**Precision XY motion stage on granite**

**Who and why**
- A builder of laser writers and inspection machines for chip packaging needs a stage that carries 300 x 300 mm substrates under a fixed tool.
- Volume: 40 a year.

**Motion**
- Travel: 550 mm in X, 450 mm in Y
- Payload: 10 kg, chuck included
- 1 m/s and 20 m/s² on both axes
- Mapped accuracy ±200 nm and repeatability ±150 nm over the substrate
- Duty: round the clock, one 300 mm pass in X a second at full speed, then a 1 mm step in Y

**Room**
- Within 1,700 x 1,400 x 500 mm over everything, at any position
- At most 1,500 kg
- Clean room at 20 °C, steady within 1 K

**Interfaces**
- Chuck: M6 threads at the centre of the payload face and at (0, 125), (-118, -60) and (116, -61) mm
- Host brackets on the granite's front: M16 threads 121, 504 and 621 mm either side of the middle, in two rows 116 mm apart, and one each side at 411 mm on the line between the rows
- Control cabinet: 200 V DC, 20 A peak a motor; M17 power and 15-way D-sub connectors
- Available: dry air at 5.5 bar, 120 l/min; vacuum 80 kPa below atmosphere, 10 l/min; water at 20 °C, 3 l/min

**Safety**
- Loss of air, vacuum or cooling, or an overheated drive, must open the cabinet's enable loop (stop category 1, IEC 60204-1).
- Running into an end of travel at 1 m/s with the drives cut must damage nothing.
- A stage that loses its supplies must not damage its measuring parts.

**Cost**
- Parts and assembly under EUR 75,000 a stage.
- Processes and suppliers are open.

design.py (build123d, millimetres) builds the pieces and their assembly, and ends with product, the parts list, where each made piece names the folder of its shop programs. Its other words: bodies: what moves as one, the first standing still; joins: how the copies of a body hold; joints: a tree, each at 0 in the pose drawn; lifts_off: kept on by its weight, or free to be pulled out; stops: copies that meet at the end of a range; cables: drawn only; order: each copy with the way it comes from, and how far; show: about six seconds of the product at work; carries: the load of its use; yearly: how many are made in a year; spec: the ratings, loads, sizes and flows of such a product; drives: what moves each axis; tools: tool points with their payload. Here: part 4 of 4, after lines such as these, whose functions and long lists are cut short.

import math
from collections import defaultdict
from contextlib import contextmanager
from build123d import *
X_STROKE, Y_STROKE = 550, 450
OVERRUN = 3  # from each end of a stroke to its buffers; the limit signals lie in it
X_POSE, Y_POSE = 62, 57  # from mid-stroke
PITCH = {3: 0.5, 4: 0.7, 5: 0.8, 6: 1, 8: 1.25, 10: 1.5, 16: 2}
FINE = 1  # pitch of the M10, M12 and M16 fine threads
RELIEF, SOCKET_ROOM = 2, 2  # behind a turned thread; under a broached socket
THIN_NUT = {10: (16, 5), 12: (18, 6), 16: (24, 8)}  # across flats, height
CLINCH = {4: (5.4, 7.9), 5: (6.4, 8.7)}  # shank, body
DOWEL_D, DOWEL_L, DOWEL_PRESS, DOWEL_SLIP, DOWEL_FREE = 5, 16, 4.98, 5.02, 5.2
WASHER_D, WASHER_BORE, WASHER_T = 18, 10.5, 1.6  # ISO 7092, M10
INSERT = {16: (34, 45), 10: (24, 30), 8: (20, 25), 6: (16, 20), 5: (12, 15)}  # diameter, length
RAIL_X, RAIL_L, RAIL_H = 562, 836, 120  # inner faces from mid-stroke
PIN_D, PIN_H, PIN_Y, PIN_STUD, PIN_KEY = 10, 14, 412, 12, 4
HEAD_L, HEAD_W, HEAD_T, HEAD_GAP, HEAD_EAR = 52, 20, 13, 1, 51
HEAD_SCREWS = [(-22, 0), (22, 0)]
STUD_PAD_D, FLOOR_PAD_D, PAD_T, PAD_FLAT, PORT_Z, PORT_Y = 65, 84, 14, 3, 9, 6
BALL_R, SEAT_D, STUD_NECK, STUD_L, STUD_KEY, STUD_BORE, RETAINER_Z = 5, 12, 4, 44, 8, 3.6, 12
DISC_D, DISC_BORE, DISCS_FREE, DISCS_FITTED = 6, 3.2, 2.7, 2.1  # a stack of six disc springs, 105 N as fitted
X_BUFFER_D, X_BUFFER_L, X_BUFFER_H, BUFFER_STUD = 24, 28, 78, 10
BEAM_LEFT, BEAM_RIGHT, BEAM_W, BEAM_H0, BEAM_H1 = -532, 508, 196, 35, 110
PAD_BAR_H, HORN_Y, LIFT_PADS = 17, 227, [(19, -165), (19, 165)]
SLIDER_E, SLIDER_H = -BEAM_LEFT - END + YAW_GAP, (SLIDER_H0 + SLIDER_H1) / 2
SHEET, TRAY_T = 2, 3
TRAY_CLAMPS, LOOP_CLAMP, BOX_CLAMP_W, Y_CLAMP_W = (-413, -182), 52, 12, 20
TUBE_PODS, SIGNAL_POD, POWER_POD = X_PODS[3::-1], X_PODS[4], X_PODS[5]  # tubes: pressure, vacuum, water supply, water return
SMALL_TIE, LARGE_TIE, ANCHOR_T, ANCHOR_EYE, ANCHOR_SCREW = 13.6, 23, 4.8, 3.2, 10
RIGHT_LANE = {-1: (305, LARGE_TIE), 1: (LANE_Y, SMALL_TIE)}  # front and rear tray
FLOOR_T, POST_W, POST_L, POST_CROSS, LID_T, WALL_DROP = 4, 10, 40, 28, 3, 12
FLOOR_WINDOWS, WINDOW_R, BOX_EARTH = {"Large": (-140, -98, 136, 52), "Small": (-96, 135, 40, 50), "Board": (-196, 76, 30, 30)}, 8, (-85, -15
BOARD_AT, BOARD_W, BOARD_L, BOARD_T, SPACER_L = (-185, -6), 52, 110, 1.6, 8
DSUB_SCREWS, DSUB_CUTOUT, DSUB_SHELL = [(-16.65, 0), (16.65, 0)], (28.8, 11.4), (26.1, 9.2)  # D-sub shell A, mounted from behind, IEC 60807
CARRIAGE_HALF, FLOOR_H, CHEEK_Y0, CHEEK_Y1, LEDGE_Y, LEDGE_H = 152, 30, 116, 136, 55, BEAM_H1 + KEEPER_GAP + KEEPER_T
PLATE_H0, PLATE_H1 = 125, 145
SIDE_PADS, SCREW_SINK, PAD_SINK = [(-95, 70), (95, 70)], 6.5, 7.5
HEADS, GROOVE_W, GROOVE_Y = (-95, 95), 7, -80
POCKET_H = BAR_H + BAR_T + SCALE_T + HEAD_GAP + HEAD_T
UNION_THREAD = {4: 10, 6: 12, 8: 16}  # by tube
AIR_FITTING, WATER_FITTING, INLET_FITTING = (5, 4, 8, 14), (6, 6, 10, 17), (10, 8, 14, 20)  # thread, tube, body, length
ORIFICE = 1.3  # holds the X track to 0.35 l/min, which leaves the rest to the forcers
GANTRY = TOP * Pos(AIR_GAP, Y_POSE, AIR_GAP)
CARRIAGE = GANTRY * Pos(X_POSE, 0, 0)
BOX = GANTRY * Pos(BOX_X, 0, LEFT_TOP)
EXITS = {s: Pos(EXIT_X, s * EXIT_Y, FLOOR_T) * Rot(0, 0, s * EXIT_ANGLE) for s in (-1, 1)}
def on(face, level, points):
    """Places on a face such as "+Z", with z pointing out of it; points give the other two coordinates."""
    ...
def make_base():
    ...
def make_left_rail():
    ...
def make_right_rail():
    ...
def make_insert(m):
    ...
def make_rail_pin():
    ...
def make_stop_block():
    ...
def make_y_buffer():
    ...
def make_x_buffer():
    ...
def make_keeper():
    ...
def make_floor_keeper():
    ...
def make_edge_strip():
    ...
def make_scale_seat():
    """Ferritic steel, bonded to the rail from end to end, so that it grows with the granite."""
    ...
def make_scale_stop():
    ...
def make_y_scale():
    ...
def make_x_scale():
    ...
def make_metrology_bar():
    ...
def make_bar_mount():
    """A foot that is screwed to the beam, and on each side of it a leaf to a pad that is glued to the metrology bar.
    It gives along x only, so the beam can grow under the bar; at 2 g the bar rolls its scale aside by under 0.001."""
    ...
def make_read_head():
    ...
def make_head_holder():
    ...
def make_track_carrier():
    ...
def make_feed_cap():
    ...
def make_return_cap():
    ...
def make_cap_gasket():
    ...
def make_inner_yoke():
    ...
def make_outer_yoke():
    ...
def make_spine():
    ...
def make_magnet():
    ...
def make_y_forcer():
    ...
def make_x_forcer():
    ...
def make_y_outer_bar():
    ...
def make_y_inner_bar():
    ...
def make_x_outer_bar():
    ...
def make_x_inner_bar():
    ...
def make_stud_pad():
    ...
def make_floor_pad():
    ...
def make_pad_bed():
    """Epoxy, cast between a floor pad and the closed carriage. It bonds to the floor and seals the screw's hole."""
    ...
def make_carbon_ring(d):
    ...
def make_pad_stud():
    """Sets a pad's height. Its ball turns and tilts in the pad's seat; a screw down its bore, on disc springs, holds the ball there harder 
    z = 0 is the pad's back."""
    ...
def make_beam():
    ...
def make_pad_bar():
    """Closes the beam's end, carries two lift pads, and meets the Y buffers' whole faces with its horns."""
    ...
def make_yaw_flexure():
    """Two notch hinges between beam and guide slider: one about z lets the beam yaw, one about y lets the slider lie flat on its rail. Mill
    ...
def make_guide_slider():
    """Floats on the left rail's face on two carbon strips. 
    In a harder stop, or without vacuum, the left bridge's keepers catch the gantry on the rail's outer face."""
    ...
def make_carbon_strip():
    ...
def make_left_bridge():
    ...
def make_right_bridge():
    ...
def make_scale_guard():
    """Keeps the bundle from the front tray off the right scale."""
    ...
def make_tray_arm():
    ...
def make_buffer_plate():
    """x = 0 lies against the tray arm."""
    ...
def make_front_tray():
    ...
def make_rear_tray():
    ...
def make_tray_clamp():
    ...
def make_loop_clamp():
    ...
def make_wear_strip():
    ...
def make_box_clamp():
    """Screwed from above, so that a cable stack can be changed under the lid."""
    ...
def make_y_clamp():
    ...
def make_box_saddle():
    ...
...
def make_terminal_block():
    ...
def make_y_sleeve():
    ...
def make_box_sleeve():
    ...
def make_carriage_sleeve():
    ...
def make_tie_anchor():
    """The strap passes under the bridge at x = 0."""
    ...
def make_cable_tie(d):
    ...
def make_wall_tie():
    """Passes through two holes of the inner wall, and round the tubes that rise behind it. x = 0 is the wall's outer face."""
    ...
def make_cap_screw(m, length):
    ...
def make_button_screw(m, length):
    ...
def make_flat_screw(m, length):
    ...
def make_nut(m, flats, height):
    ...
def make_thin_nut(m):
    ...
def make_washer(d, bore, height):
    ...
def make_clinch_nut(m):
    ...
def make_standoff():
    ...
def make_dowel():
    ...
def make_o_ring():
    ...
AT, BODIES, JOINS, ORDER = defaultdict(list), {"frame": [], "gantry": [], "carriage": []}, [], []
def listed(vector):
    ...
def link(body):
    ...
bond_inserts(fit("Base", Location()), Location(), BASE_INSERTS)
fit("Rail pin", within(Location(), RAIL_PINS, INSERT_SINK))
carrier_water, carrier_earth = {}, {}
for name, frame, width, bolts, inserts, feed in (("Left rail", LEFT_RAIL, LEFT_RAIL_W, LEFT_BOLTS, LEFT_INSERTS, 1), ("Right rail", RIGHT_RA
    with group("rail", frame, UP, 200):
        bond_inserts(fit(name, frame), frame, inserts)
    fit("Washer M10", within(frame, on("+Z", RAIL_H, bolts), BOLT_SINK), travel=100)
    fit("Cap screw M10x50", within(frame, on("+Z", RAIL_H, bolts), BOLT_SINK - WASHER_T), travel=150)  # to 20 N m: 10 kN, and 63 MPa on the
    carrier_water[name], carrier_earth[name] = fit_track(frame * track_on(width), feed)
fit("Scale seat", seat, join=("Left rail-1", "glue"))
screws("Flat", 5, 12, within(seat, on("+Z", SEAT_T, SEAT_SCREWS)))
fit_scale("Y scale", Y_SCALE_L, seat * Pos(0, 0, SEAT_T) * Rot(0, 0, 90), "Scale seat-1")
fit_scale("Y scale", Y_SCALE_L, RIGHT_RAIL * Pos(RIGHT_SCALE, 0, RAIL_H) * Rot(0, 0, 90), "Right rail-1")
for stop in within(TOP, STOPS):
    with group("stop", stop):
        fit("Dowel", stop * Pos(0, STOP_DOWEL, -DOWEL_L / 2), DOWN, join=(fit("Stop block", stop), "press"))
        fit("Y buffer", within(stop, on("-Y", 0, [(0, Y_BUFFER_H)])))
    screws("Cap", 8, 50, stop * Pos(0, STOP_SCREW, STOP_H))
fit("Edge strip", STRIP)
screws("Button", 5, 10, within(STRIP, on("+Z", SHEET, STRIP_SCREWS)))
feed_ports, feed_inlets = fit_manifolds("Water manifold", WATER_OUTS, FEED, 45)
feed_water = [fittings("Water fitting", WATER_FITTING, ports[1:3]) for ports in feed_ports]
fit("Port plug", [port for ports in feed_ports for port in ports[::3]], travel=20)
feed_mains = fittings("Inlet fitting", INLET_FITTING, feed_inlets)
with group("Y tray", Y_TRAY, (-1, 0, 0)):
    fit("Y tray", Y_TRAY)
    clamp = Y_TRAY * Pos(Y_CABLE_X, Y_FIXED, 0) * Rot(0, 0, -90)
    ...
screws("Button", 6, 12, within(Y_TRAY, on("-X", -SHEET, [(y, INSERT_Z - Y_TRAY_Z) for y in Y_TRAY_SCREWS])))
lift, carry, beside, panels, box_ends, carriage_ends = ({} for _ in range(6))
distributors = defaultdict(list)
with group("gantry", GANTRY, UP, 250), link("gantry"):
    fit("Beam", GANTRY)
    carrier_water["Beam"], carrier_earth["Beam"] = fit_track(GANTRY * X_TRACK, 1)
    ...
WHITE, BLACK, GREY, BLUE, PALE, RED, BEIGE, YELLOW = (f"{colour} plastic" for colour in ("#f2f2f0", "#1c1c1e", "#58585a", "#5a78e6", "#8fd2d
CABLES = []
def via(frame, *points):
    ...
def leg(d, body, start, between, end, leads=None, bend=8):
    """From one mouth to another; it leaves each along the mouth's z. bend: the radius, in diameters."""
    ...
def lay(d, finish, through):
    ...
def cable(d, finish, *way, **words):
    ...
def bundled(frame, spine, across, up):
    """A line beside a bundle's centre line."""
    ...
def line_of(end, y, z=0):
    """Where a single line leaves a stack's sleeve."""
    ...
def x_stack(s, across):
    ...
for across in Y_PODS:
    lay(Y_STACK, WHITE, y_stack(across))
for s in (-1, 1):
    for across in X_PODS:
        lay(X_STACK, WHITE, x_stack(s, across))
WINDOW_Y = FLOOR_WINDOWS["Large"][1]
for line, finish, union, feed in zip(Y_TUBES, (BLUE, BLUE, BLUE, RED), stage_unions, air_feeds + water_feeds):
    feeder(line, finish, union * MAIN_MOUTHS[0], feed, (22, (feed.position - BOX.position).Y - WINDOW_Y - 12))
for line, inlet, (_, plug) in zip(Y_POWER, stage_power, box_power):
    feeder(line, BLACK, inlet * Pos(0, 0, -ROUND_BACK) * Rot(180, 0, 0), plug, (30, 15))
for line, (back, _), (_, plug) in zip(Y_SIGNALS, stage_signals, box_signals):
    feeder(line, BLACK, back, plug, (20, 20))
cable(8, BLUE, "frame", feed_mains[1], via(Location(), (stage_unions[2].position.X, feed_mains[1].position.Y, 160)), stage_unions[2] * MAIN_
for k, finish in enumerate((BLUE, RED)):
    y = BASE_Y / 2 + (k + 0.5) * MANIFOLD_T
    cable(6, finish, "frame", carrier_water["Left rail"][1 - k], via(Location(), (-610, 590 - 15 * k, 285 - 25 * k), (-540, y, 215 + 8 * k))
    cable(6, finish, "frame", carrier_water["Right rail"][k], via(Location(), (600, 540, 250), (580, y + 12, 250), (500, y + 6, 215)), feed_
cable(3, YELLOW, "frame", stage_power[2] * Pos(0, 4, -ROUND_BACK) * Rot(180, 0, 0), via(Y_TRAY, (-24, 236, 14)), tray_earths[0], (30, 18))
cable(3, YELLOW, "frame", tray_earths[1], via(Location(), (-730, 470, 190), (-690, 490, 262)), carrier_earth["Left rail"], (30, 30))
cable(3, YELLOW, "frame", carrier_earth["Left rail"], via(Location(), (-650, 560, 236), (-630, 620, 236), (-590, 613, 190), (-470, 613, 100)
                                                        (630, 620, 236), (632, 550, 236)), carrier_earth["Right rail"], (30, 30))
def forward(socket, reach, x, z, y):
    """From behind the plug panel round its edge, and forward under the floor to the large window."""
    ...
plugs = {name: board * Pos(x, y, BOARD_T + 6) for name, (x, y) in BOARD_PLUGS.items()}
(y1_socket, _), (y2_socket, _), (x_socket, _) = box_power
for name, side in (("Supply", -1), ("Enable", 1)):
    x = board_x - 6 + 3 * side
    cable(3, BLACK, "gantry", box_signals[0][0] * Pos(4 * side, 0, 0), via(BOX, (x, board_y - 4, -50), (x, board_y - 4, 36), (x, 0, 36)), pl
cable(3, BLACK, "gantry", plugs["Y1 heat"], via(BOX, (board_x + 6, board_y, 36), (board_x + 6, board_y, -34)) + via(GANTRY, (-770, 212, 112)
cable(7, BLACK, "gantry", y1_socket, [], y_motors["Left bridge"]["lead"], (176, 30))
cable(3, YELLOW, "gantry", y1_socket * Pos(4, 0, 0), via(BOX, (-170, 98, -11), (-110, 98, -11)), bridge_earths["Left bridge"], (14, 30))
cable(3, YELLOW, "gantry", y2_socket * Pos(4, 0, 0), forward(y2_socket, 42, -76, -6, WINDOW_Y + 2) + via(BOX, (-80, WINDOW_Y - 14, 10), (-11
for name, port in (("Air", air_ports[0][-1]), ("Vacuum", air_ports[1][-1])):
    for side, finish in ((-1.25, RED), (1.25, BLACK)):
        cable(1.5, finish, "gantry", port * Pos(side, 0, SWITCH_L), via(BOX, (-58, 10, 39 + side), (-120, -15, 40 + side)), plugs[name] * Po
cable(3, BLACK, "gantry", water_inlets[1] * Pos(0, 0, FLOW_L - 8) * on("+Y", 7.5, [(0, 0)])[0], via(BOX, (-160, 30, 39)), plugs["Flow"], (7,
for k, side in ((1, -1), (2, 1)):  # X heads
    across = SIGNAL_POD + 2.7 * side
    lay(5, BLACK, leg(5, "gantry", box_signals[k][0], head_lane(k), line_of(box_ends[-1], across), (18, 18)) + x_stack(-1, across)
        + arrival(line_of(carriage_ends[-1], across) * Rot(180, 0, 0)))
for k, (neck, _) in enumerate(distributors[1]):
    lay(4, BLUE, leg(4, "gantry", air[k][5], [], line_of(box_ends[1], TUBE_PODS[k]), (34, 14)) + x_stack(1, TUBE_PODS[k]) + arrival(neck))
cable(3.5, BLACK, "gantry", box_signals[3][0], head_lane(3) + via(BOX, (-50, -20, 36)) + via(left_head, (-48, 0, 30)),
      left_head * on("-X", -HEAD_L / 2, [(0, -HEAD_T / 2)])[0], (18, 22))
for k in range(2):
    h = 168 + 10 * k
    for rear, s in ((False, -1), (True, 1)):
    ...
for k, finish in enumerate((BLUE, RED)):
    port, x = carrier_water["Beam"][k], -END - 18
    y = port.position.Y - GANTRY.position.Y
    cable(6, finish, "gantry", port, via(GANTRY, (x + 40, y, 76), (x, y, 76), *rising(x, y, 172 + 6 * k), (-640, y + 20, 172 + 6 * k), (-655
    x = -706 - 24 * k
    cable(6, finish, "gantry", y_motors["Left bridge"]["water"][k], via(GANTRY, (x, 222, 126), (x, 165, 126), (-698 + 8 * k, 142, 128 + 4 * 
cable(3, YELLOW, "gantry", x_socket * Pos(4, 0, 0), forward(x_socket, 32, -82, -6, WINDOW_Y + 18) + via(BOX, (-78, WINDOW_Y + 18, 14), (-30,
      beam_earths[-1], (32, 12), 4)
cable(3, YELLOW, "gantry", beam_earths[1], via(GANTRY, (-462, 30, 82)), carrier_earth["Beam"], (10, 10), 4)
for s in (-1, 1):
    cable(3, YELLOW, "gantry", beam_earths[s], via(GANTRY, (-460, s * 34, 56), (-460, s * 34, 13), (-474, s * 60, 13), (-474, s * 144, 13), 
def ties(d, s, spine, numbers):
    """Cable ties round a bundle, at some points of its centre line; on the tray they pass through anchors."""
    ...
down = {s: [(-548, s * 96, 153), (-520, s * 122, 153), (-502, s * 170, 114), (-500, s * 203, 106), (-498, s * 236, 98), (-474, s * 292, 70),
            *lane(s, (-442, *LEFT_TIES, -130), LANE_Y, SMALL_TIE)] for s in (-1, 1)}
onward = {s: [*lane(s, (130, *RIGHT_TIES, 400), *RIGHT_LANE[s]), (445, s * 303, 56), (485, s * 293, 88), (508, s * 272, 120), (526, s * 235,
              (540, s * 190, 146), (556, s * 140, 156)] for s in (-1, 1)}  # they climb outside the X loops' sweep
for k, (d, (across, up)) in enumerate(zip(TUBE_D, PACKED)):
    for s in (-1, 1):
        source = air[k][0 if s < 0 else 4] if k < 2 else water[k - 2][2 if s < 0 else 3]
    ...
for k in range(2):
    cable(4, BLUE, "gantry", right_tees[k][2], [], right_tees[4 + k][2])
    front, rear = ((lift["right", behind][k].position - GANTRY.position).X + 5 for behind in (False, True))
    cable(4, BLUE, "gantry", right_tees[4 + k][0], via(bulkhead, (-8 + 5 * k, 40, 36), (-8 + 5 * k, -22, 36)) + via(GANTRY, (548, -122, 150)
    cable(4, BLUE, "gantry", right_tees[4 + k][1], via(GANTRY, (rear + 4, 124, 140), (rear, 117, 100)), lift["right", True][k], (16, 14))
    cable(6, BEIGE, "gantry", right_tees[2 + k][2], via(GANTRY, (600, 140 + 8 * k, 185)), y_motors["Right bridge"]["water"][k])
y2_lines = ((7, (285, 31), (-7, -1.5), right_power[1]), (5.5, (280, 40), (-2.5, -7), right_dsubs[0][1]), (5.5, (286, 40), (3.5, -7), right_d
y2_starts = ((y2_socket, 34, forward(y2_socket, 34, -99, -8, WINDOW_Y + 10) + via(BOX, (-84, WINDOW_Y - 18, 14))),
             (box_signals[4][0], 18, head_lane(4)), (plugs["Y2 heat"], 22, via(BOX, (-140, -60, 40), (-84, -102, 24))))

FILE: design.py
for k, (d, (y, h), (across, up), plug) in enumerate(y2_lines):  # Y2 power, encoder, thermal switch
    start, lead, route = y2_starts[k]
    route += via(BOX * EXITS[-1], (-50, -38 + 8 * k, 5), (14, -38 + 8 * k, 5))
    route += via(GANTRY, (-548 + 6 * k, -200, 142), (-505 + 4 * k, -262, 104), (-452, -y, h + 12), (-436, -y, h), (LOOP_CLAMP + 25, -y, h))
    cable(d, BLACK, "gantry", start, route + bundled(GANTRY, onward[-1], across, up)[:-1], plug, (lead, 3 * d))
right_head = y_heads["Right bridge"]
cable(3.5, BLACK, "gantry", right_head * on("-X", -HEAD_L / 2, [(0, -HEAD_T / 2)])[0], via(right_head, (-48, 0, 29)), right_dsubs[0][0], (22, 22))
cable(7, GREY, "gantry", y_motors["Right bridge"]["lead"], via(GANTRY, (686, 214, 120), (676, 120, 118), (676, -10, 122), (630, 8, 168)), right_power[0], (28, 36))
cable(3, YELLOW, "gantry", right_power[0] * Pos(0, 4, 0), [], bridge_earths["Right bridge"], (14, 14))
cable(3, GREY, "gantry", y_motors["Right bridge"]["sensor"], via(GANTRY, (671, 208, 123), (673, 120, 124), (673, -10, 128), (628, 4, 160)), right_dsubs[1][0], (22, 30))
with link("gantry"):
    for s in (-1, 1):
        ties(SMALL_TIE, s, down[s], (3, 7, 8, 9))
        ties(RIGHT_LANE[s][1], s, onward[s], (1, 2, 3, 5, 7, 9))

# On the carriage
for rear, s in ((False, -1), (True, 1)):
    unions, dsubs = panels[s]["unions"], panels[s]["dsubs"]
    floor_ports = sorted([*enumerate(carry[False, rear]), *enumerate(carry[True, rear])], key=lambda port: (port[1].position.X - CARRIAGE.position.X) * abs(port[1].position.Y - CARRIAGE.position.Y))
    for gas, (_, outlets) in enumerate(distributors[s]):  # the floor pads take the first four unions, the side pads the next two
        served = [unions[k][0] for k, needs in enumerate([needs for needs, _ in floor_ports] + [0, 0]) if needs == gas]
        for outlet, inner in zip(*(sorted(mouths, key=lambda mouth: round(mouth.position.Y, 1)) for mouths in (outlets, served))):
            cable(4, PALE, "carriage", outlet, [], inner, (12, 12))
    for k, (back, _) in enumerate(dsubs):
        for n in (-1, 0, 1):
            cable(3, PALE, "carriage", line_of(carriage_ends[s], SIGNAL_POD + 5 * k - 2.5, 2.5 * n), [], back * Pos(7 * n, 0, 0), (30, 12))
    if rear:
        off_panel, lead = [[(-132 - k, (outer.position - CARRIAGE.position).Y + 9, 144 + k), (-121 - 2 * k, 164, 148)] for k, (_, outer) in enumerate(unions[:5])], 14
    else:
        off_panel, lead = [*([(-116.5, -180 - 3 * k, 172 + 2 * k)] for k in range(4)), [(-156, -180, 176)]], 12
    for k, (_, pad) in enumerate(floor_ports):
        u, v = -116.5, s * (142 + 5 * k)
        turn = (-39, -31, 31, 39)[k]
        cable(4, BEIGE, "carriage", unions[k][1], via(CARRIAGE, *off_panel[k], (u, v, 134), (u, v, PORT_Z), (turn, v, PORT_Z)), pad, (lead, abs(pad.position.X - CARRIAGE.position.X - turn)), 4)
    cable(4, BEIGE, "carriage", unions[4][1], via(CARRIAGE, *off_panel[4], (-166, s * 107, 135)), beside[False, rear][0], (lead, 26))
    round_the_front = lambda h: [] if rear else [(-62, -345, h), (-62, -176, h)]
    cable(4, BEIGE, "carriage", unions[5][1], via(CARRIAGE, *round_the_front(146), (-134, s * 172, 150), (-176, s * 107, 136), (-176, s * 107, 107.5), (10, s * 107, 107.5)), beside[True, rear][0], (12 if rear else 26, 22))
for k, port in enumerate(x_motor["water"]):
    u, h = 175, 42 + 8 * k
    under = [(u, -169, 14), (u, -52.5, 14)] if k else [(u, -128, 22), (u, -68, 22)]
    cable(6, BEIGE, "carriage", panels[-1]["unions"][6 + k][1], via(CARRIAGE, (-62, -345, 125 - 19 * k), (-62, -169, 125 - 19 * k), (-20 - 8 * k, -169, 108 - 8 * k), (-14 - 8 * k, -169, h), (u, -169, h), *under),
          port, (26, 18))
motor_terminal, module_terminal = AT["Terminal block"]
for k, finish in enumerate((RED, WHITE, BLACK, YELLOW)):  # three phases and earth
    cable(3, finish, "carriage", x_motor["lead"] * Pos(2 * (k % 2) - 1, 2 * (k // 2) - 1, 0), via(CARRIAGE, (166, -60, 26), (168, -120, 24)),
          motor_terminal * on("+X", TERMINAL_W / 2, [(10.5 - 7 * k, 10)])[0], (22, 16))
lay(7, BLACK, leg(7, "gantry", x_socket, forward(x_socket, 24, -90, -8, WINDOW_Y + 12) + via(BOX, (-82, WINDOW_Y + 12, 35)), line_of(box_ends[-1], POWER_POD), (24, 24)) + x_stack(-1, POWER_POD)
    + leg(7, "carriage", line_of(carriage_ends[-1], POWER_POD), via(CARRIAGE, (-36, -204, 128), (-8, -180, 98), (0, -156, 48)), motor_terminal * on("-X", -TERMINAL_W / 2, [(0, 12)])[0], (26, 40)))
for k, x in enumerate(HEADS):
    h, ear, left = POCKET_H + 2 + 3.5 * k, x - HEAD_EAR, HEADS[0] - HEAD_EAR
    groove = [(ear, -26, h), (ear, GROOVE_Y, h), (left, GROOVE_Y, h)] if k else [(ear, -26, h)]
    cable(3.5, BLACK, "carriage", CARRIAGE * on("-X", x - HEAD_L / 2, [(0, POCKET_H - HEAD_T / 2)])[0], via(CARRIAGE, (ear, 0, h + 1), *groove, (left, -112, h), (-156 - 8 * k, -170, 162)),
          panels[-1]["dsubs"][k][1], (12, 22 + 8 * k), 3)
to_sensor = via(CARRIAGE, (-34, -196, 146), (0, -174, 96), (8, -150, 26), (146, -146, 26), (162, -136, 19), (162, -66, 19), (162, -66, 62))
lay(3, BLACK, leg(3, "gantry", plugs["X heat"], via(BOX, (-140, -45, 40), (-80, -70, 32)), line_of(box_ends[-1], SIGNAL_POD, 3.8), (18, 14)) + x_stack(-1, SIGNAL_POD)
    + leg(3, "carriage", line_of(carriage_ends[-1], SIGNAL_POD), to_sensor, x_motor["sensor"], (22, 19), 3))  # thermal switch
cable(3, YELLOW, "carriage", line_of(carriage_ends[-1], POWER_POD, 2), via(CARRIAGE, (-48, -206, 176), (-28, -246, 128)), carriage_earth, (14, 16))
for k in range(4):  # lines for a Z and theta module, parked on a terminal
    plug = panels[1]["dsubs"][k // 2][1] * Pos(4 * (k % 2) - 2, 0, 0)
    cable(6, BLACK, "carriage", plug, via(CARRIAGE, (-168 - 4 * k, 190, 150 + 4 * k), (-186 - 2 * k, 108, 157), (-186, 108, 118 - 7 * k)),
          module_terminal * on("-X", -TERMINAL_W / 2, [(7 * k - 10.5, 10)])[0], (20 + 3 * k, 26))


def copies(name, piece):
    return [place * piece for place in AT[name]]


if __name__ == "__main__":
    assembly = Compound(children=[
        AT["Base"][0] * make_base(),  # Base-1
        *copies("Insert M16", make_insert(16)),  # Insert M16
        *copies("Insert M10", make_insert(10)),  # Insert M10
        *copies("Insert M8", make_insert(8)),  # Insert M8
        *copies("Insert M6", make_insert(6)),  # Insert M6
        *copies("Insert M5", make_insert(5)),  # Insert M5
        *copies("Rail pin", make_rail_pin()),  # Rail pin
        AT["Left rail"][0] * make_left_rail(),  # Left rail-1
        *copies("Track carrier", make_track_carrier()),  # Track carrier
        *copies("Cap gasket", make_cap_gasket()),  # Cap gasket
        *copies("Return cap", make_return_cap()),  # Return cap
        *copies("Feed cap", make_feed_cap()),  # Feed cap
        *copies("Water fitting", make_fitting(*WATER_FITTING)),  # Water fitting
        *copies("Inner yoke", make_inner_yoke()),  # Inner yoke
        *copies("Spine", make_spine()),  # Spine
        *copies("Outer yoke", make_outer_yoke()),  # Outer yoke
        *copies("Magnet", make_magnet()),  # Magnet
        *copies("Earth lug", make_earth_lug()),  # Earth lug
        AT["Right rail"][0] * make_right_rail(),  # Right rail-1
        AT["Scale seat"][0] * make_scale_seat(),  # Scale seat-1
        *copies("Y scale", make_y_scale()),  # Y scale
        *copies("Scale stop", make_scale_stop()),  # Scale stop
        *copies("Stop block", make_stop_block()),  # Stop block
        *copies("Y buffer", make_y_buffer()),  # Y buffer
        AT["Edge strip"][0] * make_edge_strip(),  # Edge strip-1
        *copies("Water manifold", make_water_manifold()),  # Water manifold
        *copies("Port plug", make_port_plug()),  # Port plug
        *copies("Inlet fitting", make_fitting(*INLET_FITTING)),  # Inlet fitting
        AT["Y tray"][0] * make_y_tray(),  # Y tray-1
        *copies("Y sleeve", make_y_sleeve()),  # Y sleeve
        *copies("Y clamp", make_y_clamp()),  # Y clamp
        *copies("D-sub socket", make_dsub_socket()),  # D-sub socket
        *copies("Jack screw", make_jack_screw()),  # Jack screw
        *copies("Bulkhead union", make_bulkhead_union()),  # Bulkhead union
        *copies("Power inlet", make_power_socket()),  # Power inlet
        AT["Beam"][0] * make_beam(),  # Beam-1
        *copies("Bar mount", make_bar_mount()),  # Bar mount
        AT["Metrology bar"][0] * make_metrology_bar(),  # Metrology bar-1
        AT["X scale"][0] * make_x_scale(),  # X scale-1
        AT["Carriage floor"][0] * make_carriage_floor(),  # Carriage floor-1
        *copies("Floor keeper", make_floor_keeper()),  # Floor keeper
        *copies("Floor pad", make_floor_pad()),  # Floor pad
        *copies("Pad bed", make_pad_bed()),  # Pad bed
        *copies("Carbon ring 84", make_carbon_ring(FLOOR_PAD_D)),  # Carbon ring 84
        *copies("Air fitting", make_fitting(*AIR_FITTING)),  # Air fitting
        AT["Forcer post"][0] * make_forcer_post(),  # Forcer post-1
        AT["X outer bar"][0] * make_x_outer_bar(),  # X outer bar-1
        AT["X forcer"][0] * make_x_forcer(),  # X forcer-1
        AT["X inner bar"][0] * make_x_inner_bar(),  # X inner bar-1
        AT["Front cheek"][0] * make_front_cheek(),  # Front cheek-1
        *copies("Keeper", make_keeper()),  # Keeper
        *copies("Guard arm", make_guard_arm()),  # Guard arm
        *copies("Panel arm", make_panel_arm()),  # Panel arm
        *copies("Striker", make_striker()),  # Striker
        *copies("Terminal block", make_terminal_block()),  # Terminal block
        *copies("Pad stud", make_pad_stud()),  # Pad stud
        *copies("Stud pad", make_stud_pad()),  # Stud pad
        *copies("Carbon ring 65", make_carbon_ring(STUD_PAD_D)),  # Carbon ring 65
        *copies("Disc springs", make_washer(DISC_D, DISC_BORE, DISCS_FITTED)),  # Disc springs
        AT["Rear cheek"][0] * make_rear_cheek(),  # Rear cheek-1
        AT["Top plate"][0] * make_top_plate(),  # Top plate-1
        *copies("Head holder", make_head_holder()),  # Head holder
        *copies("Read head", make_read_head()),  # Read head
        *copies("Carriage sleeve", make_carriage_sleeve()),  # Carriage sleeve
        *copies("Distributor 4", make_distributor(4)),  # Distributor 4
        *copies("Distributor 2", make_distributor(2)),  # Distributor 2
        *copies("Loop guard", make_loop_guard()),  # Loop guard
        *copies("Fitting panel", make_fitting_panel()),  # Fitting panel
        *copies("Bulkhead elbow 4", make_bulkhead_elbow(4)),  # Bulkhead elbow 4
        *copies("Bulkhead elbow 6", make_bulkhead_elbow(6)),  # Bulkhead elbow 6
        *copies("D-sub plug", make_dsub_plug()),  # D-sub plug
        *copies("Pad bar", make_pad_bar()),  # Pad bar
        AT["Yaw flexure"][0] * make_yaw_flexure(),  # Yaw flexure-1
        AT["Guide slider"][0] * make_guide_slider(),  # Guide slider-1
        *copies("Carbon strip", make_carbon_strip()),  # Carbon strip
        *copies("Tray arm", make_tray_arm()),  # Tray arm
        *copies("Buffer plate", make_buffer_plate()),  # Buffer plate
        *copies("X buffer", make_x_buffer()),  # X buffer
        AT["Left bridge"][0] * make_left_bridge(),  # Left bridge-1
        *copies("Y inner bar", make_y_inner_bar()),  # Y inner bar
        *copies("Y forcer", make_y_forcer()),  # Y forcer
        *copies("Y outer bar", make_y_outer_bar()),  # Y outer bar
        AT["Right bridge"][0] * make_right_bridge(),  # Right bridge-1
        *copies("Water elbow", make_water_elbow()),  # Water elbow
        AT["Front tray"][0] * make_front_tray(),  # Front tray-1
        *copies("Wear strip", make_wear_strip()),  # Wear strip
        *copies("Tray clamp", make_tray_clamp()),  # Tray clamp
        *copies("Loop clamp", make_loop_clamp()),  # Loop clamp
        *copies("Tie anchor", make_tie_anchor()),  # Tie anchor
        *copies("Push-in tee 4", make_tee(4)),  # Push-in tee 4
        *copies("Push-in tee 6", make_tee(6)),  # Push-in tee 6
        AT["Rear tray"][0] * make_rear_tray(),  # Rear tray-1
        AT["Scale guard"][0] * make_scale_guard(),  # Scale guard-1
        AT["Bulkhead"][0] * make_bulkhead(),  # Bulkhead-1
        *copies("Power socket", make_power_socket()),  # Power socket
        *copies("Power plug", make_power_plug()),  # Power plug
        AT["Tee block"][0] * make_tee_block(),  # Tee block-1
        AT["Box floor"][0] * make_box_floor(),  # Box floor-1
        AT["Large grommet"][0] * make_grommet("Large"),  # Large grommet-1
        AT["Small grommet"][0] * make_grommet("Small"),  # Small grommet-1
        AT["Board grommet"][0] * make_grommet("Board"),  # Board grommet-1
        *copies("Box post", make_box_post()),  # Box post
        *copies("Box saddle", make_box_saddle()),  # Box saddle
        *copies("Box sleeve", make_box_sleeve()),  # Box sleeve
        *copies("Box clamp", make_box_clamp()),  # Box clamp
        AT["Y saddle"][0] * make_y_saddle(),  # Y saddle-1
        AT["Plug panel"][0] * make_plug_panel(),  # Plug panel-1
        *copies("Air manifold", make_air_manifold()),  # Air manifold
        AT["Pressure switch"][0] * make_pressure_switch(),  # Pressure switch-1
        AT["Vacuum switch"][0] * make_pressure_switch(),  # Vacuum switch-1
        AT["Restrictor fitting"][0] * make_fitting(*WATER_FITTING, ORIFICE),  # Restrictor fitting-1
        AT["Flow switch"][0] * make_flow_switch(),  # Flow switch-1
        AT["Interlock board"][0] * make_interlock_board(),  # Interlock board-1
        AT["Box wall"][0] * make_box_wall(),  # Box wall-1
        AT["Cable shelf"][0] * make_cable_shelf(),  # Cable shelf-1
        AT["Inner wall"][0] * make_inner_wall(),  # Inner wall-1
        *copies("Wall tie", make_wall_tie()),  # Wall tie
        AT["Box lid"][0] * make_box_lid(),  # Box lid-1
        *copies("Small cable tie", make_cable_tie(SMALL_TIE)),  # Small cable tie
        *copies("Large cable tie", make_cable_tie(LARGE_TIE)),  # Large cable tie
        *copies("Button screw M3x8", make_button_screw(3, 8)),  # Button screw M3x8
        *copies("Button screw M4x6", make_button_screw(4, 6)),  # Button screw M4x6
        *copies("Button screw M4x8", make_button_screw(4, 8)),  # Button screw M4x8
        *copies("Button screw M4x10", make_button_screw(4, 10)),  # Button screw M4x10
        *copies("Button screw M4x40", make_button_screw(4, 40)),  # Button screw M4x40
        *copies("Button screw M5x10", make_button_screw(5, 10)),  # Button screw M5x10
        *copies("Button screw M6x12", make_button_screw(6, 12)),  # Button screw M6x12
        *copies("Cap screw M3x8", make_cap_screw(3, 8)),  # Cap screw M3x8
        *copies("Cap screw M3x10", make_cap_screw(3, 10)),  # Cap screw M3x10
        *copies("Cap screw M3x12", make_cap_screw(3, 12)),  # Cap screw M3x12
        *copies("Cap screw M3x20", make_cap_screw(3, 20)),  # Cap screw M3x20
        *copies("Cap screw M3x25", make_cap_screw(3, 25)),  # Cap screw M3x25
        *copies("Cap screw M3x30", make_cap_screw(3, 30)),  # Cap screw M3x30
        *copies("Cap screw M3x35", make_cap_screw(3, 35)),  # Cap screw M3x35
        *copies("Cap screw M4x8", make_cap_screw(4, 8)),  # Cap screw M4x8
        *copies("Cap screw M4x12", make_cap_screw(4, 12)),  # Cap screw M4x12
        *copies("Cap screw M4x30", make_cap_screw(4, 30)),  # Cap screw M4x30
        *copies("Cap screw M4x35", make_cap_screw(4, 35)),  # Cap screw M4x35
        *copies("Cap screw M5x12", make_cap_screw(5, 12)),  # Cap screw M5x12
        *copies("Cap screw M5x16", make_cap_screw(5, 16)),  # Cap screw M5x16
        *copies("Cap screw M5x20", make_cap_screw(5, 20)),  # Cap screw M5x20
        *copies("Cap screw M5x30", make_cap_screw(5, 30)),  # Cap screw M5x30
        *copies("Cap screw M5x40", make_cap_screw(5, 40)),  # Cap screw M5x40
        *copies("Cap screw M5x45", make_cap_screw(5, 45)),  # Cap screw M5x45
        *copies("Cap screw M5x60", make_cap_screw(5, 60)),  # Cap screw M5x60
        *copies("Cap screw M6x20", make_cap_screw(6, 20)),  # Cap screw M6x20
        *copies("Cap screw M6x40", make_cap_screw(6, 40)),  # Cap screw M6x40
        *copies("Cap screw M8x25", make_cap_screw(8, 25)),  # Cap screw M8x25
        *copies("Cap screw M8x50", make_cap_screw(8, 50)),  # Cap screw M8x50
        *copies("Cap screw M10x50", make_cap_screw(10, 50)),  # Cap screw M10x50
        *copies("Clinch nut M4", make_clinch_nut(4)),  # Clinch nut M4
        *copies("Clinch nut M5", make_clinch_nut(5)),  # Clinch nut M5
        *copies("Dowel", make_dowel()),  # Dowel
        *copies("Flat screw M3x8", make_flat_screw(3, 8)),  # Flat screw M3x8
        *copies("Flat screw M3x10", make_flat_screw(3, 10)),  # Flat screw M3x10
        *copies("Flat screw M4x35", make_flat_screw(4, 35)),  # Flat screw M4x35
        *copies("Flat screw M5x12", make_flat_screw(5, 12)),  # Flat screw M5x12
        *copies("Nut M3", make_nut(3, 5.5, 2.4)),  # Nut M3
        *copies("O-ring", make_o_ring()),  # O-ring
        *copies("Standoff", make_standoff()),  # Standoff
        *copies("Thin nut M10", make_thin_nut(10)),  # Thin nut M10
        *copies("Thin nut M12", make_thin_nut(12)),  # Thin nut M12
        *copies("Thin nut M16", make_thin_nut(16)),  # Thin nut M16

        *copies("Washer M10", make_washer(WASHER_D, WASHER_BORE, WASHER_T)),  # Washer M10
    ])


def made(name, material, finish, threads=()):
    return {name: {"folder": name.lower().replace(" ", "_"), "material": material, "finish": finish, **({"threads": threads} if threads else {})}}


def bought(name, what, material, finish, grams, threads=()):
    return {name: {"bought": what, "material": material, "finish": finish, "grams": grams, **({"threads": threads} if threads else {})}}


def thread(male, m, place, z0, z1, pitch=None):
    return {"male": male, "d": m, "pitch": pitch or PITCH[m], "from": listed(via(place, (0, 0, z0))[0]), "to": listed(via(place, (0, 0, z1))[0])}


def stud(m, length, pitch=None):
    return [thread(True, m, Location(), 0, -length, pitch)]


def threads_at(places, m, depth, pitch=None):
    return [thread(False, m, place, 0, -depth, pitch) for place in places]


def past_fitting(mouth):
    """A point in the water's passage."""
    return listed(via(mouth, (0, 0, -WATER_FITTING[3] - 7))[0])


PLATE, PROFILE, BENT, STAINLESS = "aluminium 6061-T6", "aluminium 6063-T6", "aluminium 5052-H32", "stainless steel 303"
BRIGHT, MATT, DARK, GRANITE = "aluminium", "#d9d7d6 anodised aluminium", "#141416 anodised aluminium", "#55565a granite"
MILLED = ("Head holder", "Feed cap", "Return cap", "Guide slider", "Left bridge", "Right bridge", "Tray arm", "Tee block", "Tray clamp", "Box clamp", "Box saddle",
          "Y saddle", "Box post", "Air manifold", "Water manifold", "Carriage floor", "Floor pad", "Bar mount", "Guard arm", "Panel arm")
PIECES = [
    bought("Base", "granite surface plate 1400 x 1220 x 225, DIN 876 grade 000, drilled", "granite", GRANITE, 1130000),
    bought("Left rail", "granite straight edge 836 x 90 x 120, DIN 874 grade 000, drilled", "granite", "#3c3d40 granite", 26000),
    bought("Right rail", "granite straight edge 836 x 52 x 120, DIN 874 grade 000, drilled", "granite", GRANITE, 14400),
    *(made(f"Insert M{m}", "stainless steel 316", "stainless steel", threads_at([Location()], m, INSERT[m][1]) if m == 8 else ()) for m in INSERT),
    *(made(name, PLATE, BRIGHT) for name in MILLED),
    *(made(name, PLATE, DARK) for name in ("Stop block", "Striker", "Loop clamp", "Y clamp")),
    *(made(name, PLATE, "nickel") for name in ("Top plate", "Buffer plate")),
    *(made(name, PROFILE, BRIGHT) for name in ("Track carrier", "Y inner bar", "Y outer bar", "X inner bar", "X outer bar")),
    *(made(name, BENT, MATT) for name in ("Front tray", "Rear tray", "Loop guard", "Box lid", "Cable shelf", "Wear strip")),
    *(made(name, BENT, BRIGHT) for name in ("Box wall", "Inner wall", "Box floor", "Fitting panel", "Plug panel", "Scale guard", "Edge strip")),
    *(made(name, "mild steel S235", "zinc steel") for name in ("Inner yoke", "Outer yoke", "Spine")),
    *(made(name, "stainless steel 304", "stainless steel") for name in ("Bulkhead", "Y tray", "Scale stop")),
    *(made(name, "acetal (POM)", WHITE) for name in ("Keeper", "Floor keeper")),
    made("Scale seat", "stainless steel 430", "stainless steel"),
    made("Forcer post", "phenolic laminate", "#6b4a2c plastic"),
    made("Beam", PLATE, "chrome"),  # electroless nickel, lapped to a mirror
    made("Pad bar", PLATE, BRIGHT, threads_at(on("+Z", BEAM_H0, LIFT_PADS), 16, BEAM_H0 - PAD_BAR_H, FINE)),
    made("Front cheek", PLATE, BRIGHT, threads_at(on("-Y", -CHEEK_Y1, SIDE_PADS), 16, CHEEK_Y1 - CHEEK_Y0, FINE)),
    made("Rear cheek", PLATE, BRIGHT, threads_at(on("+Y", CHEEK_Y1, SIDE_PADS), 16, CHEEK_Y1 - CHEEK_Y0, FINE)),
    made("Stud pad", PLATE, BRIGHT, threads_at([Pos(0, 0, PAD_T)], 3, 9)),
    made("Pad stud", "brass C360", "brass", [thread(True, 16, Location(), STUD_NECK, STUD_L, FINE)]),
    made("Rail pin", STAINLESS, "stainless steel", [thread(True, 8, Location(), -RELIEF, -PIN_STUD)]),
    made("Yaw flexure", "alloy steel 42CrMo4", "nickel"),
    made("Cap gasket", "rubber EPDM", "black rubber"),
    made("Interlock board", "FR4", "green"),
    bought("Magnet", "NdFeB block magnet N48SH 33 x 49 x 6.5, epoxy coated", "NdFeB", "#1e1f20 paint", 79),
    bought("Y forcer", "ironless linear motor forcer 352 mm, 200 V, 60 N/A, 300 N rated with water, 1200 N peak, with thermal switch", "epoxy and copper", "#2b2b2b plastic", 1250),
    bought("X forcer", "ironless linear motor forcer 264 mm, 200 V, 45 N/A, 225 N rated with water, 900 N peak, with thermal switch", "epoxy and copper", "#2b2b2b plastic", 940),
    bought("Y scale", "glass-ceramic encoder scale 625 x 20 x 4, 4 um signal period", "glass", "copper", 127),  # scales and bar are glass ceramic
    bought("X scale", "glass-ceramic encoder scale 875 x 20 x 4 with cross track, 4 um signal period", "glass", "copper", 177),
    bought("Metrology bar", "glass-ceramic bar 960 x 54 x 8, zero expansion", "glass", "#f6f6f4 paint", 1050),
    bought("Read head", "optical encoder read head 5 V, 1 Vpp, with limit and home outputs", "aluminium", "nickel", 30, threads_at(on("+Z", 0, HEAD_SCREWS), 3, 6)),
    bought("Carbon ring 65", "porous carbon ring 61 x 39 x 3.5, with stock for lapping", "graphite", "#2a2a2c paint", 11),
    bought("Carbon ring 84", "porous carbon ring 80 x 58 x 3.5, with stock for lapping", "graphite", "#2a2a2c paint", 15),
    bought("Carbon strip", "porous carbon bar 380 x 13 x 3.5, with stock for lapping", "graphite", "#2a2a2c paint", 31),
    bought("Pad bed", "steel-filled replication epoxy resin", "epoxy", GREY, 7),
    bought("Disc springs", f"stack of six disc springs {DISC_D} x {DISC_BORE} x 0.3, free length {DISCS_FREE}", "stainless spring steel 301", "stainless steel", 0.3),
    bought("Washer M10", "washer ISO 7092, M10", "stainless steel", "stainless steel", 2),
    bought("Y buffer", "profile damper 30 x 25, 30 J in 12 mm, M6 stud", "TPE", "black rubber", 20, stud(6, BUFFER_STUD)),  # two take the gantry's 44 J
    bought("X buffer", "profile damper 24 x 28, 12 J in 10 mm, M6 stud", "TPE", "black rubber", 15, stud(6, BUFFER_STUD)),  # two take the carriage's 15 J
    bought("Air fitting", "push-in fitting M5, 4 mm tube", "brass", "nickel", 4, stud(5, 4)),
    bought("Water fitting", "push-in fitting M6, 6 mm tube", "stainless steel", "stainless steel", 6, stud(6, 4)),
    bought("Restrictor fitting", f"push-in fitting M6, 6 mm tube, with a {ORIFICE} mm orifice", "stainless steel", "stainless steel", 7, stud(6, 4)),
    bought("Inlet fitting", "push-in fitting M10x1, 8 mm tube", "stainless steel", "stainless steel", 15, stud(10, 7, FINE)),
    bought("Water elbow", "push-in swivel elbow M6, 6 mm tube", "stainless steel", "stainless steel", 14, stud(6, 4)),
    *(bought(f"Bulkhead elbow {d}", f"push-in bulkhead elbow M{UNION_THREAD[d]}x1, {d} mm tube", "PBT", BEIGE, 2 * d + 2, stud(UNION_THREAD[d], 10, FINE)) for d in (4, 6)),
    bought("Bulkhead union", "push-in bulkhead union M16x1, 8 mm tube", "stainless steel", "stainless steel", 32, stud(UNION_THREAD[8], 14, FINE)),
    *(bought(f"Push-in tee {d}", f"push-in tee with a mounting hole, {d} mm tube", "PBT", BLACK, d) for d in (4, 6)),
    *(bought(f"Distributor {ways}", f"push-in distributor, one to {ways}, 4 mm tube", "PBT", GREY, 2 * ways) for ways in OUTLETS),
    bought("Port plug", "sealing plug M6", "stainless steel", "stainless steel", 2, stud(6, 5)),
    bought("Pressure switch", "pressure switch M5, closes over 5 bar, 24 V 0.5 A", "stainless steel", "stainless steel", 18, stud(5, 4)),
    bought("Vacuum switch", "vacuum switch M5, closes under -70 kPa, 24 V 0.5 A", "stainless steel", "stainless steel", 18, stud(5, 4)),
    bought("Flow switch", "in-line piston flow switch M10x1, two wires, closes over 2 l/min, 24 V 0.5 A", "stainless steel", "stainless steel", 35, stud(10, 7, FINE)),
    bought("D-sub socket", "D-sub 15 socket connector with backshell", "zinc", "nickel", 16, threads_at(on("+Z", -SHEET, DSUB_SCREWS), 3, 4)),
    bought("Jack screw", "D-sub jack screw M3 x 6", "brass", "nickel", 1, stud(3, SHEET + 4)),
    bought("Earth lug", "ring terminal M4 with locking teeth, 2.5 mm2", "copper", "nickel", 1),
    *(bought(f"{size} grommet", f"grommet strip for 4 mm sheet, {2 * (length + width)} long", "rubber EPDM", "black rubber", 4) for size, (_, _, length, width) in FLOOR_WINDOWS.items()),
    bought("D-sub plug", "D-sub 15 plug connector with metal hood", "zinc", "nickel", 38),
    bought("Power socket", "M17 motor power socket connector, 630 V 20 A", "brass", "nickel", 35, [*stud(16, 14, FINE), thread(True, 16, Location(), 3, 12, FINE)]),
    bought("Power inlet", "M17 motor power panel connector with pins, 630 V 20 A", "brass", "nickel", 35, stud(16, 14, FINE)),
    bought("Power plug", "M17 motor power plug connector, 630 V 20 A", "brass", "nickel", 60, [thread(False, 16, Location(), 3, 12.5, FINE)]),
    bought("Terminal block", "terminal block, 4 poles, 500 V 24 A", "PA6", BEIGE, 24),
    bought("Box sleeve", "flat cleanroom cable 86 x 16, its fixed end", "TPU", WHITE, 65),
    bought("Carriage sleeve", "flat cleanroom cable 86 x 16, its moving end", "TPU", GREY, 125),
    bought("Y sleeve", "flat cleanroom cable 90 x 24, one end", "TPU", GREY, 120),
    bought("Tie anchor", "cable tie anchor for an M3 screw, straps to 4.8", "PA6", "#9a9a9c plastic", 0.7),
    bought("Small cable tie", "cable tie 100 x 4.8", "PA6", BLACK, 0.4),
    bought("Large cable tie", "cable tie 150 x 4.8", "PA6", BLACK, 0.6),
    bought("Wall tie", "cable tie 100 x 2.5", "PA6", BLACK, 0.2),
    {"Nut M3": {"bought": "ISO4032 M3", "finish": "stainless steel"}},
    {"Dowel": {"bought": f"ISO2338 {DOWEL_D}x{DOWEL_L}"}, "O-ring": {"bought": "ORING 3x1.5", "material": "rubber EPDM"}, "Standoff": {"bought": f"STANDOFF M3x{FLOOR_T + SPACER_L}"}},
    *({f"Thin nut M{m}": {"bought": f"ISO4035 M{m}x{FINE}", "finish": "stainless steel"}} for m in THIN_NUT),
    *({f"Clinch nut M{m}": {"bought": f"CLINCH M{m}"}} for m in CLINCH),
    *({name: {"bought": f"{norm} {name.split()[-1]}", "finish": "stainless steel"}}
      for name in AT for kind, norm in (("Cap", "ISO4762"), ("Button", "ISO7380"), ("Flat", "ISO10642")) if name.startswith(kind + " screw")),
]
X_RANGE, Y_RANGE = ([-stroke / 2 - OVERRUN - pose, stroke / 2 + OVERRUN - pose] for stroke, pose in ((X_STROKE, X_POSE), (Y_STROKE, Y_POSE)))
TOOL_POINT = listed(via(CARRIAGE, (0, 0, PLATE_H1))[0])

product = {
    "name": "Planar air-bearing XY stage on granite",
    "yearly": 40,
    "pieces": {name: piece for entry in PIECES for name, piece in entry.items()},
    "bodies": BODIES,
    "joins": JOINS,
    "joints": [
        {"name": "Y", "type": "slide", "on": "frame", "moves": "gantry", "at": listed(via(GANTRY, (-RAIL_X, 0, SLIDER_H))[0]), "axis": [0, 1, 0], "range": Y_RANGE, "lifts_off": True},
        {"name": "X", "type": "slide", "on": "gantry", "moves": "carriage", "at": listed(via(CARRIAGE, (0, 0, SIDE_PADS[0][1]))[0]), "axis": [1, 0, 0], "range": X_RANGE},
    ],
    "stops": [
        {"joint": "Y", "at": Y_RANGE[0], "between": ["Pad bar-1", "Y buffer-1"]}, {"joint": "Y", "at": Y_RANGE[1], "between": ["Pad bar-1", "Y buffer-2"]},
        {"joint": "X", "at": X_RANGE[0], "between": ["Striker-1", "X buffer-2"]}, {"joint": "X", "at": X_RANGE[1], "between": ["Striker-2", "X buffer-3"]},
    ],
    # 0.7 T on the 87 cm3 of copper in a Y forcer gives 36 N for each A/mm2: 8.4 rated, 34 at the peak. With 10 kg at 2 g, Y1 needs up to 1,050 N, Y2 940 N and X 580 N.
    "drives": [
        {"joint": "Y", "by": ["Magnet-26", "Y forcer-1"], "rated": 300, "peak": 1200, "speed": 1000},
        {"joint": "Y", "by": ["Magnet-74", "Y forcer-2"], "rated": 300, "peak": 1200, "speed": 1000},
        {"joint": "X", "by": ["Magnet-122", "X forcer-1"], "rated": 225, "peak": 900, "speed": 1000},
    ],
    "tools": [{"on": "Top plate-1", "at": TOOL_POINT, "payload_kg": 10}],
    "carries": [{"on": ["Top plate-1"], "newtons": 100}],
    "cables": CABLES,
    "order": ORDER,
    "show": [
        {"move": {"X": -220, "Y": -230}, "seconds": 0.9}, {"move": {"X": 90}, "seconds": 0.7}, {"move": {"Y": -120}, "seconds": 0.4}, {"move": {"X": -220}, "seconds": 0.7},
        {"move": {"Y": -10}, "seconds": 0.4}, {"move": {"X": 90}, "seconds": 0.7}, {"move": {"Y": 100}, "seconds": 0.4}, {"move": {"X": -220}, "seconds": 0.7},
        {"move": {"X": 0, "Y": 0}, "seconds": 0.9},
    ],
    "spec": {
        "grams": 1250000,
        "volts": 200,
        "flows": [{"of": "water", "bar": 3, "in": past_fitting(mouths[0]), "out": past_fitting(mouths[1]), "bore": 2.5}
                  for mouths in (carrier_water["Right rail"], y_motors["Left bridge"]["water"])],
    },
}
